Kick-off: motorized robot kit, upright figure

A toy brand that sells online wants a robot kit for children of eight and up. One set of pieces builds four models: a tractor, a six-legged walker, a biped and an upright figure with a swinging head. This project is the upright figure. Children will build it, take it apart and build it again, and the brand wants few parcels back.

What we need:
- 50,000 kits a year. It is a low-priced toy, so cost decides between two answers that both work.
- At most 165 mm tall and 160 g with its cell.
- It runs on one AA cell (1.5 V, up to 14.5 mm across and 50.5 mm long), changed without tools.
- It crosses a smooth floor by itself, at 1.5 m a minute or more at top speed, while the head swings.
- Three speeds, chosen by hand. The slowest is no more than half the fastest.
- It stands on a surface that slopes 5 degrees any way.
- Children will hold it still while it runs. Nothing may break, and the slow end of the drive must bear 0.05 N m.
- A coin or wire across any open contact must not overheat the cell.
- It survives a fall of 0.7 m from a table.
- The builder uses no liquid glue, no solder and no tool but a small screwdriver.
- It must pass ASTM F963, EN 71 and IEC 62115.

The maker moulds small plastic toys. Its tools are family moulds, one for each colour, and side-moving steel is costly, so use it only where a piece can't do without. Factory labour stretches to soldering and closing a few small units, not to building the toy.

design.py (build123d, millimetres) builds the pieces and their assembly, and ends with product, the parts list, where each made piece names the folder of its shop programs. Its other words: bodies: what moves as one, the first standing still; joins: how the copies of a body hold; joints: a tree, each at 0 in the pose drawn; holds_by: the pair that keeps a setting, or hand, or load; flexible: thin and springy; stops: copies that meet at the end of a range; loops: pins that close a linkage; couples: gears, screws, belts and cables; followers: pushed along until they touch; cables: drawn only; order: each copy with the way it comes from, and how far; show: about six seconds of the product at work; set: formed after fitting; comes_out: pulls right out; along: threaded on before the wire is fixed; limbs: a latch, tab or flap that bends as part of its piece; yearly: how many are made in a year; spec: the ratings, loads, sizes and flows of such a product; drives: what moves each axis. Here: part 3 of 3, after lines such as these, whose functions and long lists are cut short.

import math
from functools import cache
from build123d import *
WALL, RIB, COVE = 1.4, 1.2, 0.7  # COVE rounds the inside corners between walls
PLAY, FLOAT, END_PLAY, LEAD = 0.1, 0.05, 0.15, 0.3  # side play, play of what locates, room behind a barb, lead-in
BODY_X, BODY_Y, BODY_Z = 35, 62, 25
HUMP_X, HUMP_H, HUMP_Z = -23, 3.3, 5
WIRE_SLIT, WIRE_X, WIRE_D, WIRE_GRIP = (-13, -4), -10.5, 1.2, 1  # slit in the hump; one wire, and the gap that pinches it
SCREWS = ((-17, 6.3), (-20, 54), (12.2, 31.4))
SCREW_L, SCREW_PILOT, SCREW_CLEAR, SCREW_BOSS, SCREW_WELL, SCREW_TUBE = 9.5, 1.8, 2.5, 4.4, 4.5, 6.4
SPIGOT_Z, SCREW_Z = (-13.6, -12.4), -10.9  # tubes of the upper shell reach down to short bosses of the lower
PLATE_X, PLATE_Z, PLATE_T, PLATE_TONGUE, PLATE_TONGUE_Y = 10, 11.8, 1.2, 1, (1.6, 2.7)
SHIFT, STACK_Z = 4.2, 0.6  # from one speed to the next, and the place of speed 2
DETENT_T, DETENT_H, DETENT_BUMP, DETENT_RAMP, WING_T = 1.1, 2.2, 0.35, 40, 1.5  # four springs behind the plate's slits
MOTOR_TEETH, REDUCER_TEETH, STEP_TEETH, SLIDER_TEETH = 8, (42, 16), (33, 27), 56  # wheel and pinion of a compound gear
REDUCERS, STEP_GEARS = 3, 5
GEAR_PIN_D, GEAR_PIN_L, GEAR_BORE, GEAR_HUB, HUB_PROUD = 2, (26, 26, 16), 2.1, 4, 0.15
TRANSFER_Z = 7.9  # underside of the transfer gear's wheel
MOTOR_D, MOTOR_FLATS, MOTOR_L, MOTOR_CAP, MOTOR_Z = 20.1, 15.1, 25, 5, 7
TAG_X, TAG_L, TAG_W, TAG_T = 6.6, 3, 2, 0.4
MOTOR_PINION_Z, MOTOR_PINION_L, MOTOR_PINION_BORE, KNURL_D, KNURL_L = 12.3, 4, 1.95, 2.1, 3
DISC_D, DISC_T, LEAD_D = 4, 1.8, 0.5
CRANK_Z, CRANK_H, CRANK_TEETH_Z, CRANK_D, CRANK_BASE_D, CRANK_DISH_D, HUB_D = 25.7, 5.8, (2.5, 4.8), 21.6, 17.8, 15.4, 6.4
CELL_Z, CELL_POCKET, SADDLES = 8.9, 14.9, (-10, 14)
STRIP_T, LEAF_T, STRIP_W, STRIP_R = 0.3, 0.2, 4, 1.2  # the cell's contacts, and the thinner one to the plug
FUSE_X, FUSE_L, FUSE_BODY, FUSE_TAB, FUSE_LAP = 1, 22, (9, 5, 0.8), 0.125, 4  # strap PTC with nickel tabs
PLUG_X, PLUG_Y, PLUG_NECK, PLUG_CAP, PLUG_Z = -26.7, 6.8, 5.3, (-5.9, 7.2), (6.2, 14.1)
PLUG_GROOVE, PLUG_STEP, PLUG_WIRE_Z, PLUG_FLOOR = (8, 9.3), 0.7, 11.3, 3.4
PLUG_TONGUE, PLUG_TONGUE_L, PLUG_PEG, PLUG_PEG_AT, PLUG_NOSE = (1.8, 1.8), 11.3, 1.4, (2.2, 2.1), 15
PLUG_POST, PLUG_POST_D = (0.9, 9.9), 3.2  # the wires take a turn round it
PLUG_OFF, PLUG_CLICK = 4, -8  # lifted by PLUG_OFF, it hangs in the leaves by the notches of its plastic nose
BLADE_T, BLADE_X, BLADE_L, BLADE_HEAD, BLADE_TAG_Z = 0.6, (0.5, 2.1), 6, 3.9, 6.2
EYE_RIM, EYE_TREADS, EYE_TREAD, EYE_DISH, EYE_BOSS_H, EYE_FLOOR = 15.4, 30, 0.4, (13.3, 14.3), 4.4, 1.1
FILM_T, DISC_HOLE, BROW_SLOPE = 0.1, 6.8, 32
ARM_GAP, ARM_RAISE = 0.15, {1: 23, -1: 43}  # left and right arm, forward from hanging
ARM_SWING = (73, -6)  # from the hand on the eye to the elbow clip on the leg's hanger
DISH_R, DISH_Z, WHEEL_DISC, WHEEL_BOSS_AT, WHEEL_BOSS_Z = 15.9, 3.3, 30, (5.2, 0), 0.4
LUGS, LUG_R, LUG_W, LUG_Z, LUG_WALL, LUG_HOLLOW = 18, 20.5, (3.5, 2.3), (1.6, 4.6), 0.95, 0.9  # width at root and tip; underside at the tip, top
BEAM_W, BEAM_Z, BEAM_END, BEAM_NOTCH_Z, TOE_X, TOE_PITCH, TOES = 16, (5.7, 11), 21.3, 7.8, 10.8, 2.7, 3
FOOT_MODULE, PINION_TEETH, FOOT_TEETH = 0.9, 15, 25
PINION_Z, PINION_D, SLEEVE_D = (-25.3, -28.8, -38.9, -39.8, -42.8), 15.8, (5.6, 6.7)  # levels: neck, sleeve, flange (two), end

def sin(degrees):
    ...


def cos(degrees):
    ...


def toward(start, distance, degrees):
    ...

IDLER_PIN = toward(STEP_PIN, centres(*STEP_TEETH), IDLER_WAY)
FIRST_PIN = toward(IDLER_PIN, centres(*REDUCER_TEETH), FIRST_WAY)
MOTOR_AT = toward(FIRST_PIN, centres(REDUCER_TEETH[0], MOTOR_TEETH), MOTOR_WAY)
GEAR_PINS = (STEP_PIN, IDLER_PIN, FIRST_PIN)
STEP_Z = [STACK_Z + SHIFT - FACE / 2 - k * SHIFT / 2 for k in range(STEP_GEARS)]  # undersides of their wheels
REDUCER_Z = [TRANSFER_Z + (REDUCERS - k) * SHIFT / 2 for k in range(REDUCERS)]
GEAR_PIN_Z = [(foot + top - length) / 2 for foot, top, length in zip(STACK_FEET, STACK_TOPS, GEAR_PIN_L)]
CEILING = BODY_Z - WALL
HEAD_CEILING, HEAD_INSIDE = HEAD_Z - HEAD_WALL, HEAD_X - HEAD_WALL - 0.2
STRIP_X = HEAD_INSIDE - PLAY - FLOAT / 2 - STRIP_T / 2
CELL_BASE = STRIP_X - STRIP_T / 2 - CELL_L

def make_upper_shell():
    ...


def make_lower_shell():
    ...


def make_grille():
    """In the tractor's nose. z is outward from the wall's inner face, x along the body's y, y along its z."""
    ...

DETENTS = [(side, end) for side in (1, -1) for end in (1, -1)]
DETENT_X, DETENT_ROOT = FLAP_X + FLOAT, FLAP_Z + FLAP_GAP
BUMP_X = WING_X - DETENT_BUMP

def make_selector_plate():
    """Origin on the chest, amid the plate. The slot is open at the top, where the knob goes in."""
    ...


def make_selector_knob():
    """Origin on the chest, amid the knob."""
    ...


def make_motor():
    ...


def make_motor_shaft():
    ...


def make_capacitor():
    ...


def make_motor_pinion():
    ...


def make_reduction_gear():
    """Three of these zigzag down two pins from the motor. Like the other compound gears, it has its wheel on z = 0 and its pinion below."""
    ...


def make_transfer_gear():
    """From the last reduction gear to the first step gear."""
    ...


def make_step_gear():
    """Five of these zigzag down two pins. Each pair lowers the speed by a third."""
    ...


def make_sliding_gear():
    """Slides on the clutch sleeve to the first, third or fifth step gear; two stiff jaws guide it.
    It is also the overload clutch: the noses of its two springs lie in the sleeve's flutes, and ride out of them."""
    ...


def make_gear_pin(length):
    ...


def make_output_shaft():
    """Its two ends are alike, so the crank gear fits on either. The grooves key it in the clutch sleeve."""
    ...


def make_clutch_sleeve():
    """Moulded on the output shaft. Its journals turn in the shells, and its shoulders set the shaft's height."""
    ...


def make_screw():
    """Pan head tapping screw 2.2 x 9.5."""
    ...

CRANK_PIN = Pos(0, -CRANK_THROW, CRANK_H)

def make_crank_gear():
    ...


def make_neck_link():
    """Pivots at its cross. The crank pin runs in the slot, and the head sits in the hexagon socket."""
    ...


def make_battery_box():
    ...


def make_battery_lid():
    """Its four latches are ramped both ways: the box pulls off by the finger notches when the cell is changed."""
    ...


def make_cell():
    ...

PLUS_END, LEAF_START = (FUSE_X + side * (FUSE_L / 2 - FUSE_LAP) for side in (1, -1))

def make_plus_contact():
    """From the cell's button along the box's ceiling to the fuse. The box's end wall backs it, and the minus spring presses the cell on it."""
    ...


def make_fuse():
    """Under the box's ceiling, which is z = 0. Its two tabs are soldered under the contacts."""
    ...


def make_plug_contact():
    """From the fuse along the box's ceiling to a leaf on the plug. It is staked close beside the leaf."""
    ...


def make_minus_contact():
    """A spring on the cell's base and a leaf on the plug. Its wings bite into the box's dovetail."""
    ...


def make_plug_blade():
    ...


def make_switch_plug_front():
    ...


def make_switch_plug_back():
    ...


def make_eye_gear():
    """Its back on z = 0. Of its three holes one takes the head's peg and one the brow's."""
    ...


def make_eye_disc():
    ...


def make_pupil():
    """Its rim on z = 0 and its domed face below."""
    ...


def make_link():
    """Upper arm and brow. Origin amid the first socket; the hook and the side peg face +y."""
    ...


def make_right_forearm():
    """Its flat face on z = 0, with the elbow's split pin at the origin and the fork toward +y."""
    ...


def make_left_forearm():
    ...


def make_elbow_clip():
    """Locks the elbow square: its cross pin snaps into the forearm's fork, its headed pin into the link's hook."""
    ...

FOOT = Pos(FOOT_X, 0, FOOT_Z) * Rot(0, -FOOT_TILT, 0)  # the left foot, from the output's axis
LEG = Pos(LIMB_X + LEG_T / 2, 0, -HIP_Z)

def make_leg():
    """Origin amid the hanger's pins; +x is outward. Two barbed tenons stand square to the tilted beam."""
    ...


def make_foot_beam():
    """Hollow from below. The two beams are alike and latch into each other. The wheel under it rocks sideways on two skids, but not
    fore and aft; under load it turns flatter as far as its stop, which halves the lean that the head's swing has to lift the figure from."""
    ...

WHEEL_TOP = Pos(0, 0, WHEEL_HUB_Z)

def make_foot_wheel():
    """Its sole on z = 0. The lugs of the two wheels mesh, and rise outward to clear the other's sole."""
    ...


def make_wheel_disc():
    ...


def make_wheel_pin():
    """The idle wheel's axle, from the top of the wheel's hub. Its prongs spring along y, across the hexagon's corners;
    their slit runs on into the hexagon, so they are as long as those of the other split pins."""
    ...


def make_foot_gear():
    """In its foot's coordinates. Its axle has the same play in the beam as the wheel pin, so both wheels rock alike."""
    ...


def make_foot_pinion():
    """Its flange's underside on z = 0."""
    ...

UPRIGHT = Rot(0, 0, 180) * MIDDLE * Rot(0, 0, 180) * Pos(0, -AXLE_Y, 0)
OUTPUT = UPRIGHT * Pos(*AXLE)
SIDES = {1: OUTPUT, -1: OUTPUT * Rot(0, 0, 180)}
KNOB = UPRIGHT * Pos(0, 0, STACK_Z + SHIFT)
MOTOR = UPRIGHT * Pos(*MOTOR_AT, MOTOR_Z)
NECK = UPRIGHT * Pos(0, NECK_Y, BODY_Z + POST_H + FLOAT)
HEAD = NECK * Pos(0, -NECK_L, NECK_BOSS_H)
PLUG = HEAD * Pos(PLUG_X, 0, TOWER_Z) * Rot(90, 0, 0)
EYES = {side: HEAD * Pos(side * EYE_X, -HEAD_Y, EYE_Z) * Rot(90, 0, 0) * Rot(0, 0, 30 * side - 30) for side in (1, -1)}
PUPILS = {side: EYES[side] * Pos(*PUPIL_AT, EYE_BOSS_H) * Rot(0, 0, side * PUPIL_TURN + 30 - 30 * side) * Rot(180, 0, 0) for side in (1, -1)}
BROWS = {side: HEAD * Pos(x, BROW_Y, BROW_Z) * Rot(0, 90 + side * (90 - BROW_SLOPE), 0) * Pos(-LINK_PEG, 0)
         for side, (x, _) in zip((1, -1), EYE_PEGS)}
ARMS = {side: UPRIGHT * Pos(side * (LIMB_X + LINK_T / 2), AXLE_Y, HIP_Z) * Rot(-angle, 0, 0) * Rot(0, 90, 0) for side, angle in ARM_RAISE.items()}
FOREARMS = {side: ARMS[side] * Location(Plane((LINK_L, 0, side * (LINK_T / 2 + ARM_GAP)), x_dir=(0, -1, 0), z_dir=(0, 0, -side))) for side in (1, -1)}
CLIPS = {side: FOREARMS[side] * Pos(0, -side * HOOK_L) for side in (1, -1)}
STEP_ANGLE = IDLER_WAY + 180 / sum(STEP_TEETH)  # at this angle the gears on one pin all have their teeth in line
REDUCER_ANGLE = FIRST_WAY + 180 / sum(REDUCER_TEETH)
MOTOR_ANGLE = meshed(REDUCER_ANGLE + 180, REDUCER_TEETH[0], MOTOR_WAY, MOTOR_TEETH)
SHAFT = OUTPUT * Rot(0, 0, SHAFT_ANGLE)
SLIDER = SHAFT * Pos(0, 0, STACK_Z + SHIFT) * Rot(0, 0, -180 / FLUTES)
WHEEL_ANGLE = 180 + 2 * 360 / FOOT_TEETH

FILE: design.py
STEPS = [UPRIGHT * Pos(*GEAR_PINS[k % 2], z) * Rot(0, 0, STEP_ANGLE + 180 * (k % 2)) for k, z in enumerate(STEP_Z)]
REDUCTIONS = [UPRIGHT * Pos(*GEAR_PINS[2 - k % 2], z) * Rot(0, 0, REDUCER_ANGLE + 180 * (1 - k % 2)) for k, z in enumerate(REDUCER_Z)]
TRANSFER = UPRIGHT * Pos(*IDLER_PIN, TRANSFER_Z) * Rot(0, 0, REDUCER_ANGLE)
WHEELS = {-1: SIDES[-1] * FOOT * Rot(0, 0, WHEEL_ANGLE), 1: SIDES[1] * FOOT * Rot(0, 0, 180 / LUGS - WHEEL_ANGLE)}


def at(place, x=0, y=0, z=0):
    return [round(v, 3) for v in (place * Pos(x, y, z)).position]


def way(place, x=0, y=0, z=1):
    return [round(v, 5) for v in (place * Pos(x, y, z)).position - place.position]


def hinge(name, on, moves, place, **more):
    return {"name": name, "type": "hinge", "on": on, "moves": moves, "at": at(place), "axis": way(place), **more}


def coil(centre, radius, start, end, z0, z1):
    """Points and headings of a wire that winds anticlockwise round a post, from one angle to another."""
    steps = math.ceil((end - start) / 90)
    rise = (z1 - z0) / (radius * math.radians(end - start))
    angles = [start + (end - start) * k / steps for k in range(steps + 1)]
    return [((*toward(centre, radius, angle), z0 + (z1 - z0) * k / steps), (-sin(angle), cos(angle), rise)) for k, angle in enumerate(angles)]


def wire(side):
    """From a blade round the plug's post, in an arc behind the head, through the hump's slit and round a screw's boss to a tag of the motor."""
    gap = side * WIRE_D / 2
    x, y = MOTOR_AT
    tag, floor = MOTOR_Z - MOTOR_L - TAG_L + 0.6, WIRE_D + 0.2 - CEILING
    plug = [((side * PLUG_PEG_AT[0], BLADE_TAG_Z, BLADE_T / 2 - gap), (0.3 - 0.3 * side, 0.3, -side))]
    plug += coil(PLUG_POST, (PLUG_POST_D + WIRE_D) / 2 + PLAY, -45 + 35 * min(side, 0), 300, -4.5 * gap, -2 * gap)
    plug += [((PLUG_CAP[1] - 1, PLUG_WIRE_Z, -gap), (1, 0.1, 0)), ((PLUG_CAP[1] + 3, PLUG_WIRE_Z + 0.2, -gap), (1, 0.1, -0.1))]
    body = [((13 + gap, 75.5 + gap, 42), (0, 0.65, -0.8)), ((7 + gap, 83 - gap, 14), (-0.45, -0.1, -1)),
            ((WIRE_X + 1 + gap, BODY_Y + HUMP_H + 1, 0), (0, -1, 0)), ((WIRE_X + 1 + gap, BODY_Y + 1, 0), (0, -1, 0)),
            ((WIRE_X + gap, 57.5, -7), (-0.2, -0.1, -1))]
    body += coil(SCREWS[1], (SCREW_BOSS + WIRE_D) / 2 + 2 * PLAY, 90, 630, SPIGOT_Z[0] - 2.5 - gap, floor + WIRE_D - gap)
    body += [((x - TAG_X - 5, y + 5 + gap, floor - gap / 2), (1, -0.5, 0))]
    body += [((x - 3, y + 2.6, floor), (1, -0.1, 0))] if side > 0 else []
    body += [((x + side * TAG_X, y, tag), (0.5, -0.5, 0.5))]
    crest = ((6.5 - gap, 40 + gap, 67.5 + gap), (0.3, 1, -0.42))
    through = [["plug", at(PLUG, *p), way(PLUG, *d)] for p, d in plug] + [["neck", at(UPRIGHT, *crest[0]), way(UPRIGHT, *crest[1])]]
    through += [["frame", at(UPRIGHT, *p), way(UPRIGHT, *d)] for p, d in body]
    return {"d": WIRE_D, "finish": "red plastic" if side > 0 else "black plastic", "through": through}


def detent(number, side, end):
    """One of the selector plate's four springs, which bends outward about its root."""
    xs, zs = (sorted(pair) for pair in ((side * (BUMP_X - PLAY), side * (DETENT_X + DETENT_T + PLAY)), (STACK_Z, STACK_Z + end * DETENT_ROOT)))
    ys = (PLATE_TONGUE_Y[0] - PLAY, PLATE_TONGUE_Y[0] + DETENT_H + PLAY)
    return {"name": f"detent {number}", "of": "Selector plate-1", "box": [list(corner) for corner in zip(xs, ys, zs)],
            "range": [0, math.ceil(math.degrees(DETENT_BUMP / (DETENT_ROOT - SHIFT / 2)))],
            "at": at(UPRIGHT, side * (DETENT_X + DETENT_T / 2), sum(ys) / 2, STACK_Z + end * DETENT_ROOT), "axis": way(UPRIGHT, 0, -side * end, 0)}


if __name__ == "__main__":
    step_gear, gear_pin, screw, link = make_step_gear(), make_gear_pin(GEAR_PIN_L[0]), make_screw(), make_link()
    eye_gear, eye_disc, pupil, blade = make_eye_gear(), make_eye_disc(), make_pupil(), make_plug_blade()
    elbow_clip, leg, foot_beam, foot_wheel = make_elbow_clip(), make_leg(), make_foot_beam(), make_foot_wheel()
    reduction_gear, wheel_disc = make_reduction_gear(), make_wheel_disc()
    assembly = Compound(children=[
        UPRIGHT * make_lower_shell(),  # Lower shell-1
        UPRIGHT * make_upper_shell(),  # Upper shell-1
        *[UPRIGHT * Pos(x, y, SCREW_Z) * screw for x, y in SCREWS],  # Screw
        UPRIGHT * Location(Plane((WALL - BODY_X, 0, 0), x_dir=(0, 1, 0), z_dir=(-1, 0, 0))) * make_grille(),  # Grille-1
        UPRIGHT * make_selector_plate(),  # Selector plate-1
        KNOB * make_selector_knob(),  # Selector knob-1
        MOTOR * make_motor(),  # Motor-1
        MOTOR * make_motor_shaft(),  # Motor shaft-1
        MOTOR * Pos(0, 0, -MOTOR_L - TAG_L + LEAD_D) * make_capacitor(),  # Capacitor-1
        MOTOR * Pos(0, 0, MOTOR_PINION_Z - MOTOR_Z) * Rot(0, 0, MOTOR_ANGLE) * make_motor_pinion(),  # Motor pinion-1
        *[UPRIGHT * Pos(*pin, z) * gear_pin for pin, z in zip(GEAR_PINS[:2], GEAR_PIN_Z)],  # Gear pin
        UPRIGHT * Pos(*FIRST_PIN, GEAR_PIN_Z[2]) * make_gear_pin(GEAR_PIN_L[2]),  # First gear pin-1
        *[place * reduction_gear for place in REDUCTIONS],  # Reduction gear
        TRANSFER * make_transfer_gear(),  # Transfer gear-1
        *[place * step_gear for place in STEPS],  # Step gear
        SLIDER * make_sliding_gear(),  # Sliding gear-1
        SHAFT * make_output_shaft(),  # Output shaft-1
        SHAFT * make_clutch_sleeve(),  # Clutch sleeve-1
        OUTPUT * Pos(0, 0, CRANK_Z) * make_crank_gear(),  # Crank gear-1
        OUTPUT * Pos(0, 0, PINION_Z[3]) * make_foot_pinion(),  # Foot pinion-1
        *[SIDES[side] * LEG * leg for side in (1, -1)],  # Leg
        *[SIDES[side] * FOOT * foot_beam for side in (1, -1)],  # Foot beam
        *[WHEELS[side] * foot_wheel for side in (1, -1)],  # Foot wheel
        *[WHEELS[side] * Pos(0, 0, DISH_Z - FILM_T) * wheel_disc for side in (1, -1)],  # Wheel disc
        WHEELS[1] * WHEEL_TOP * make_wheel_pin(),  # Wheel pin-1
        WHEELS[-1] * make_foot_gear(),  # Foot gear-1
        NECK * make_neck_link(),  # Neck link-1
        HEAD * make_battery_lid(),  # Battery lid-1
        HEAD * make_battery_box(),  # Battery box-1
        HEAD * Pos(CELL_BASE, 0, CELL_Z) * Rot(0, 90, 0) * make_cell(),  # AA cell-1
        HEAD * Pos(STRIP_X, 0, CELL_Z) * make_plus_contact(),  # Plus contact-1
        HEAD * Pos(FUSE_X, 0, HEAD_CEILING) * make_fuse(),  # Fuse-1
        HEAD * Pos(LEAF_START, 0, HEAD_CEILING - LEAF_T / 2) * make_plug_contact(),  # Plug contact-1
        HEAD * Pos(-STRIP_X, 0, CELL_Z) * make_minus_contact(),  # Minus contact-1
        PLUG * make_switch_plug_front(),  # Switch plug front-1
        PLUG * make_switch_plug_back(),  # Switch plug back-1
        *[PLUG * place * blade for place in (Pos(), Pos(0, 0, BLADE_T) * Rot(0, 180, 0))],  # Plug blade
        *[EYES[side] * eye_gear for side in (1, -1)],  # Eye gear
        *[EYES[side] * Pos(0, 0, EYE_FLOOR) * eye_disc for side in (1, -1)],  # Eye disc
        *[PUPILS[side] * pupil for side in (1, -1)],  # Pupil
        *[BROWS[side] * link for side in (1, -1)],  # Brow
        *[ARMS[side] * link for side in (1, -1)],  # Upper arm
        FOREARMS[1] * make_left_forearm(),  # Left forearm-1
        FOREARMS[-1] * make_right_forearm(),  # Right forearm-1
        *[CLIPS[side] * elbow_clip for side in (1, -1)],  # Elbow clip
    ])

RED, DARK, YELLOW, WHITE, FILM = "#e0232e plastic", "#4a423b plastic", "#e8b830 plastic", "white plastic", "#e8e6e4 plastic"
MOTOR_NAME = "small brushed DC motor 130, 1.5 V, 7000 rpm, knurled shaft"
MOTOR_RPM, MOTOR_RATED, MESH_EFFICIENCY = 7000, 0.0007, 0.88  # torques in N m
CLUTCH_HOLDS, CLUTCH_SLIP = 0.039, 0.05  # the weakest clutch that the moulds' scatter gives, and the nominal one
FAST_MESHES = [(REDUCER_TEETH[0], MOTOR_TEETH), *[REDUCER_TEETH] * REDUCERS, STEP_TEETH, (SLIDER_TEETH, STEP_TEETH[0])]
FAST_RATIO, GEAR_EFFICIENCY = math.prod(driven / driving for driven, driving in FAST_MESHES), MESH_EFFICIENCY ** len(FAST_MESHES)
TOP_SPEED = round(6 * MOTOR_RPM / FAST_RATIO)  # degrees a second
UP, DOWN = way(UPRIGHT), way(UPRIGHT, z=-1)
FRONT = [0, -1, 0]


def moulded(folder, finish, material="ABS"):
    return {"folder": folder, "material": material, "finish": finish}

def put(copies, side, travel):
    return {"put": copies.split(", "), "from": side, "travel": travel}


def gearing(follows, drive, driven_teeth, driving_teeth, between):
    return {"follows": follows, "drive": drive, "ratio": -driving_teeth / driven_teeth, "between": between}


def arm_steps(side, n, forearm):
    """The clip snaps into the fork; the link goes on the forearm's pin and swings its hook onto the clip."""
    place, name = FOREARMS[side], f"arm {n}"
    swing = {"at": at(place), "axis": way(ARMS[side]), "angle": -35}
    steps = [{"put": [forearm]}, put(f"Elbow clip-{n}", way(ARMS[side], 1, 0, 0), 8), {**put(f"Upper arm-{n}", way(place), 8), "turn": swing}]
    return [{"group": name, "steps": steps}, put(f"@{name}", way(UPRIGHT, side, 0, 0), 12)]


product = {
    "name": "Four-mode motorized toy robot kit, upright figure",
    "yearly": 50000,
    "pieces": {
        "Lower shell": moulded("lower_shell", RED),
        "Upper shell": moulded("upper_shell", RED),
        "Screw": {"bought": "TAPPING 2.2x9.5"},
        "Grille": moulded("grille", DARK),
        "Selector plate": moulded("selector_plate", DARK),
        "Selector knob": moulded("selector_knob", YELLOW),
        "Motor": {"bought": MOTOR_NAME, "material": "steel", "finish": "zinc steel", "grams": 16.6},
        "Motor shaft": {"bought": MOTOR_NAME, "material": "steel", "finish": "steel", "grams": 0.27},
        "Capacitor": {"bought": "ceramic disc capacitor 100 nF 50 V", "material": "ceramic", "finish": "#c8782a plastic", "grams": 0.1},
        "Motor pinion": moulded("motor_pinion", WHITE, "acetal (POM)"),
        "Gear pin": {"bought": f"ISO2338 {GEAR_PIN_D}x{GEAR_PIN_L[0]}"},
        "First gear pin": {"bought": f"ISO2338 {GEAR_PIN_D}x{GEAR_PIN_L[2]}"},
        "Reduction gear": moulded("reduction_gear", WHITE, "acetal (POM)"),
        "Transfer gear": moulded("transfer_gear", WHITE, "acetal (POM)"),
        "Step gear": moulded("step_gear", WHITE, "acetal (POM)"),
        "Sliding gear": moulded("sliding_gear", WHITE, "acetal (POM)"),
        "Output shaft": {"folder": "output_shaft", "material": "mild steel S235", "finish": "blackened steel"},  # no leaded steel in a toy
        "Clutch sleeve": moulded("clutch_sleeve", "black plastic", "PA6"),
        "Crank gear": moulded("crank_gear", YELLOW),
        "Foot pinion": moulded("foot_pinion", YELLOW),
        "Leg": moulded("leg", DARK),
        "Foot beam": moulded("foot_beam", DARK),
        "Foot wheel": moulded("foot_wheel", YELLOW),
        "Wheel disc": {"folder": "wheel_disc", "material": "PET", "finish": FILM},
        "Wheel pin": moulded("wheel_pin", YELLOW),
        "Foot gear": moulded("foot_gear", YELLOW),
        "Neck link": moulded("neck_link", DARK),
        "Battery lid": moulded("battery_lid", DARK),
        "Battery box": {**moulded("battery_box", DARK), "set": True},
        "AA cell": {"bought": "CELL AA", "grams": 23},
        "Plus contact": {"folder": "plus_contact", "material": "stainless spring steel 301", "finish": "nickel"},
        "Fuse": {"bought": "resettable fuse, strap PTC 22 x 5, 1.2 A hold, 15 V", "material": "nickel", "finish": "black plastic", "grams": 0.2},
        "Plug contact": {"folder": "plug_contact", "material": "stainless spring steel 301", "finish": "nickel", "flexible": True},
        "Minus contact": {"folder": "minus_contact", "material": "stainless spring steel 301", "finish": "nickel", "flexible": True},
        "Switch plug front": moulded("switch_plug_front", YELLOW),
        "Switch plug back": moulded("switch_plug_back", YELLOW),
        "Plug blade": {"folder": "plug_blade", "material": "brass C260", "finish": "brass"},
        "Eye gear": moulded("eye_gear", YELLOW),
        "Eye disc": {"folder": "eye_disc", "material": "PET", "finish": FILM},
        "Pupil": moulded("pupil", DARK),
        "Brow": moulded("link", DARK),
        "Upper arm": moulded("link", DARK),
        "Left forearm": moulded("left_forearm", YELLOW),
        "Right forearm": moulded("right_forearm", YELLOW),
        "Elbow clip": moulded("elbow_clip", DARK),
    },
    "bodies": {
        "frame": ["Lower shell-1"],
        "rotor": ["Motor shaft-1", "Motor pinion-1"],
        **{f"reduction gear {n}": [f"Reduction gear-{n}"] for n in range(1, REDUCERS + 1)},
        "transfer gear": ["Transfer gear-1"],
        **{f"step gear {n}": [f"Step gear-{n}"] for n in range(1, STEP_GEARS + 1)},
        "output": ["Output shaft-1", "Clutch sleeve-1", "Crank gear-1", "Foot pinion-1"],
        "sliding gear": ["Sliding gear-1"],
        "knob": ["Selector knob-1"],
        "left wheel": ["Foot wheel-1", "Wheel disc-1", "Wheel pin-1"],
        "right wheel": ["Foot wheel-2", "Wheel disc-2", "Foot gear-1"],
        "neck": ["Neck link-1", "Battery lid-1", "Battery box-1", "AA cell-1", "Plus contact-1", "Fuse-1", "Plug contact-1", "Minus contact-1",
                 *[f"{piece}-{n}" for piece in ("Eye gear", "Eye disc", "Pupil", "Brow") for n in (1, 2)]],
        "plug": ["Switch plug front-1", "Switch plug back-1", "Plug blade-1", "Plug blade-2"],
        "left arm": ["Upper arm-1", "Left forearm-1", "Elbow clip-1"],
        "right arm": ["Upper arm-2", "Right forearm-1", "Elbow clip-2"],
    },
    "joins": [
        ["Motor pinion-1", "Motor shaft-1", "press"],
        ["Capacitor-1", "Motor-1", "solder"],
        *[[copy, "Lower shell-1", "press"] for copy in ("Gear pin-1", "Gear pin-2", "First gear pin-1")],
        ["Clutch sleeve-1", "Output shaft-1", "overmould"],
        *[[copy, "Output shaft-1", "press"] for copy in ("Crank gear-1", "Foot pinion-1")],
        *[[f"Leg-{n}", "Lower shell-1", "snap"] for n in (1, 2)],
        *[[f"Leg-{n}", f"Foot beam-{n}", "snap"] for n in (1, 2)],
        ["Foot beam-1", "Foot beam-2", "snap"],
        ["Foot gear-1", "Foot wheel-2", "press"],
        ["Wheel pin-1", "Foot wheel-1", "press"],
        ["Wheel pin-1", "Foot beam-1", "snap"],
        ["Neck link-1", "Upper shell-1", "snap"],
        ["Battery lid-1", "Neck link-1", "press"],
        ["Battery lid-1", "Battery box-1", "snap"],
        *[["Battery box-1", copy, "stake"] for copy in ("Plus contact-1", "Plug contact-1")],
        *[["Fuse-1", copy, "solder"] for copy in ("Plus contact-1", "Plug contact-1")],
        ["Minus contact-1", "Battery box-1", "press"],
        ["Switch plug back-1", "Switch plug front-1", "press"],
        *[[f"Eye gear-{n}", "Battery box-1", "press"] for n in (1, 2)],
        # The white discs are self-adhesive stickers, with no liquid glue
        *[[f"{disc}-{n}", f"{dish}-{n}", "glue"] for disc, dish in (("Eye disc", "Eye gear"), ("Wheel disc", "Foot wheel")) for n in (1, 2)],
        *[[f"Pupil-{n}", f"Eye gear-{n}", "snap"] for n in (1, 2)],  # the round cap is free to turn on its pin
        *[[f"Upper arm-{n}", "Upper shell-1", "snap"] for n in (1, 2)],
        *[[f"Brow-{n}", f"Eye gear-{n}", "press"] for n in (1, 2)],
        *[[a, b, "snap"] for n, forearm in ((1, "Left forearm-1"), (2, "Right forearm-1"))
          for a, b in ((f"Upper arm-{n}", forearm), (f"Elbow clip-{n}", forearm), (f"Upper arm-{n}", f"Elbow clip-{n}"))],
    ],
    "joints": [
        hinge("output", "frame", "output", OUTPUT),
        hinge("motor", "frame", "rotor", MOTOR),
        *[hinge(f"reduction gear {n}", "frame", f"reduction gear {n}", place) for n, place in enumerate(REDUCTIONS, 1)],
        hinge("transfer gear", "frame", "transfer gear", TRANSFER),
        *[hinge(f"step gear {n}", "frame", f"step gear {n}", place) for n, place in enumerate(STEPS, 1)],
        {"name": "selector", "type": "slide", "on": "frame", "moves": "knob", "at": at(KNOB), "axis": UP,
         "range": [-2 * SHIFT, 0], "holds_by": ["Selector knob-1", "Selector plate-1"]},
        # The clutch sleeve carries the sliding gear, and the knob's fork only moves it along
        hinge("sliding gear", "knob", "sliding gear", SLIDER),
        hinge("neck", "frame", "neck", NECK),
        # Each wheel also rocks sideways on its skids by WHEEL_ROCK, which lets the head's swing tip the figure onto the other
        hinge("right wheel", "frame", "right wheel", WHEELS[-1] * Pos(0, 0, BEAM_Z[0])),
        hinge("left wheel", "frame", "left wheel", WHEELS[1] * Pos(0, 0, BEAM_Z[0])),
        hinge("left shoulder", "frame", "left arm", ARMS[1], range=[ARM_RAISE[1] - a for a in ARM_SWING],
              holds_by=["Upper arm-1", "Upper shell-1"]),
        hinge("right shoulder", "frame", "right arm", ARMS[-1], range=[ARM_RAISE[-1] - a for a in ARM_SWING],
              holds_by=["Upper arm-2", "Upper shell-1"]),
        {"name": "switch", "type": "slide", "on": "neck", "moves": "plug", "at": at(PLUG), "axis": UP,
         "range": [0, PLUG_TONGUE_L], "comes_out": True, "holds_by": ["Plug contact-1", "Plug blade-1"]},
    ],
    "limbs": [detent(n, side, end) for n, (side, end) in enumerate(DETENTS, 1)],
    "followers": [{"joint": f"detent {n}", "between": ["Selector plate-1", "Selector knob-1"], "toward": -1} for n, _ in enumerate(DETENTS, 1)],
    "loops": [
        {"between": ["neck", "output"], "type": "slot", "at": at(OUTPUT * Pos(0, 0, CRANK_Z + 2) * CRANK_PIN), "axis": UP, "along": [0, 1, 0]},
    ],
    # These are the meshes of speed 3. At speed 2 the sliding gear meets Step gear-3, at speed 1 Step gear-5
    "couples": [
        # The springs' noses drive the sleeve's flutes, and slip at about CLUTCH_SLIP
        {"follows": "sliding gear", "drive": "output", "ratio": 1, "between": ["Sliding gear-1", "Clutch sleeve-1"]},
        gearing("step gear 1", "sliding gear", STEP_TEETH[0], SLIDER_TEETH, ["Step gear-1", "Sliding gear-1"]),
        *[gearing(f"step gear {n + 1}", f"step gear {n}", *STEP_TEETH, [f"Step gear-{n + 1}", f"Step gear-{n}"]) for n in range(1, STEP_GEARS)],
        gearing("transfer gear", "step gear 1", *STEP_TEETH[::-1], ["Transfer gear-1", "Step gear-1"]),
        gearing(f"reduction gear {REDUCERS}", "transfer gear", *REDUCER_TEETH[::-1], [f"Reduction gear-{REDUCERS}", "Transfer gear-1"]),
        *[gearing(f"reduction gear {n - 1}", f"reduction gear {n}", *REDUCER_TEETH[::-1], [f"Reduction gear-{n - 1}", f"Reduction gear-{n}"])
          for n in range(REDUCERS, 1, -1)],
        gearing("motor", "reduction gear 1", MOTOR_TEETH, REDUCER_TEETH[0], ["Motor pinion-1", "Reduction gear-1"]),
        gearing("right wheel", "output", FOOT_TEETH, PINION_TEETH, ["Foot gear-1", "Foot pinion-1"]),
        gearing("left wheel", "right wheel", LUGS, LUGS, ["Foot wheel-1", "Foot wheel-2"]),
    ],
    # Forward, each hand stops on its eye, at an angle that changes with the head's swing
    "stops": [
        {"joint": "selector", "at": 0, "between": ["Selector knob-1", "Upper shell-1"]},
        {"joint": "selector", "at": -2 * SHIFT, "between": ["Selector knob-1", "Selector plate-1"]},
        *[{"joint": joint, "at": ARM_RAISE[side] - ARM_SWING[1], "between": [clip, "Lower shell-1"]}
          for joint, side, clip in (("left shoulder", 1, "Elbow clip-1"), ("right shoulder", -1, "Elbow clip-2"))],
        {"joint": "switch", "at": 0, "between": ["Switch plug front-1", "Battery box-1"]},
    ],
    # Speed 3, unloaded: 36 rpm. Speeds 2 and 1 are 24 and 16 rpm; the clutch limits the torque of all three
    "drives": [{"joint": "output", "by": ["Motor-1", "Motor shaft-1"], "speed": TOP_SPEED,
                "rated": min(MOTOR_RATED * FAST_RATIO * GEAR_EFFICIENCY, CLUTCH_HOLDS), "peak": CLUTCH_SLIP}],
    # One rail: 1.5 V from the AA cell, 0.3 A running and 0.5 A while the clutch slips. Cell plus, plus contact, fuse, plug contact,
    # plug blade, red wire (26 AWG), motor, black wire, plug blade, minus contact, cell minus. The fuse also guards the open socket.
    # The plug is the switch: pushed home the figure runs, lifted by one click it stops.
    "cables": [wire(1), wire(-1)],
    # The factory solders the wires and the fuse, closes the plug and stakes the box on its contacts before the builder starts
    "order": [
        {"put": ["Lower shell-1"]},
        put("Gear pin-1, Gear pin-2, First gear pin-1", UP, 25),
        {"group": "motor", "steps": [{"put": ["Motor-1", "Motor shaft-1"]}, put("Motor pinion-1", UP, 8), put("Capacitor-1", DOWN, 5)]},
        put("@motor", UP, 45),
        *[put(f"Step gear-{n}", UP, 35) for n in range(STEP_GEARS, 0, -1)],
        {"group": "output", "steps": [{"put": ["Output shaft-1"]}, put("Clutch sleeve-1", UP, 60), put("Sliding gear-1", UP, 36),
                                      put("Selector knob-1", FRONT, 20), put("Selector plate-1", DOWN, 25)]},
        put("@output", UP, 60),
        put("Transfer gear-1", UP, 35),
        *[put(f"Reduction gear-{n}", UP, 35) for n in range(REDUCERS, 0, -1)],
        put("Grille-1", UP, 30),
        put("Upper shell-1", UP, 48),
        put("Screw-1, Screw-2, Screw-3", UP, 50),
        put("Crank gear-1", UP, 14),
        put("Foot pinion-1", DOWN, 16),
        {"group": "right foot", "steps": [{"put": ["Foot beam-2"]}, put("Foot gear-1", way(WHEELS[-1]), 12),
                                          put("Foot wheel-2", way(WHEELS[-1], z=-1), 8), put("Wheel disc-2", way(WHEELS[-1], z=-1), 6)]},
        {"group": "idle wheel", "steps": [{"put": ["Foot wheel-1"]}, put("Wheel pin-1", way(WHEELS[1]), 6),
                                          put("Wheel disc-1", way(WHEELS[1], z=-1), 6)]},
        {"group": "feet", "steps": [{"put": ["Foot beam-1"]}, put("@idle wheel", way(WHEELS[1], z=-1), 10),
                                    put("@right foot", way(UPRIGHT, -1, 0, 0), 12),
                                    put("Leg-1", way(WHEELS[1]), 8), put("Leg-2", way(WHEELS[-1]), 8)]},
        put("@feet", DOWN, 30),
        *arm_steps(1, 1, "Left forearm-1"),
        *arm_steps(-1, 2, "Right forearm-1"),
        put("Neck link-1", UP, 10),
        {"group": "head", "steps": [{"put": ["Fuse-1"]}, put("Plus contact-1, Plug contact-1", UP, 10),
                                    put("Battery box-1", UP, 26), put("Minus contact-1", DOWN, 26),
                                    put("Eye gear-1, Eye gear-2", FRONT, 8), put("Eye disc-1, Eye disc-2", FRONT, 6),
                                    put("Pupil-1, Pupil-2", FRONT, 7), put("Brow-1, Brow-2", FRONT, 7),
                                    put("AA cell-1", DOWN, 18), put("Battery lid-1", DOWN, 16)]},
        put("@head", UP, 10),
        {"group": "plug", "steps": [{"put": ["Switch plug back-1"]}, put("Plug blade-1, Plug blade-2", FRONT, 5),
                                    put("Switch plug front-1", FRONT, 6)]},
        put("@plug", UP, 14),
    ],
    "show": [
        {"move": {"switch": PLUG_OFF, "selector": -2 * SHIFT, "left shoulder": -40, "right shoulder": 25}, "seconds": 0.8},
        {"move": {"selector": 0}, "seconds": 0.5},
        {"move": {"switch": 0}, "seconds": 0.3},
        {"move": {"output": -720}, "seconds": round(720 / TOP_SPEED, 1), "steady": True},
        {"move": {"left shoulder": 0, "right shoulder": 0}, "seconds": 0.8},
    ],
    "spec": {"size": [None, None, 150], "grams": 125,
             "volts": 1.5, "use": "toy", "loads": [{"joint": "output", "newton_metres": CLUTCH_SLIP}]},
}
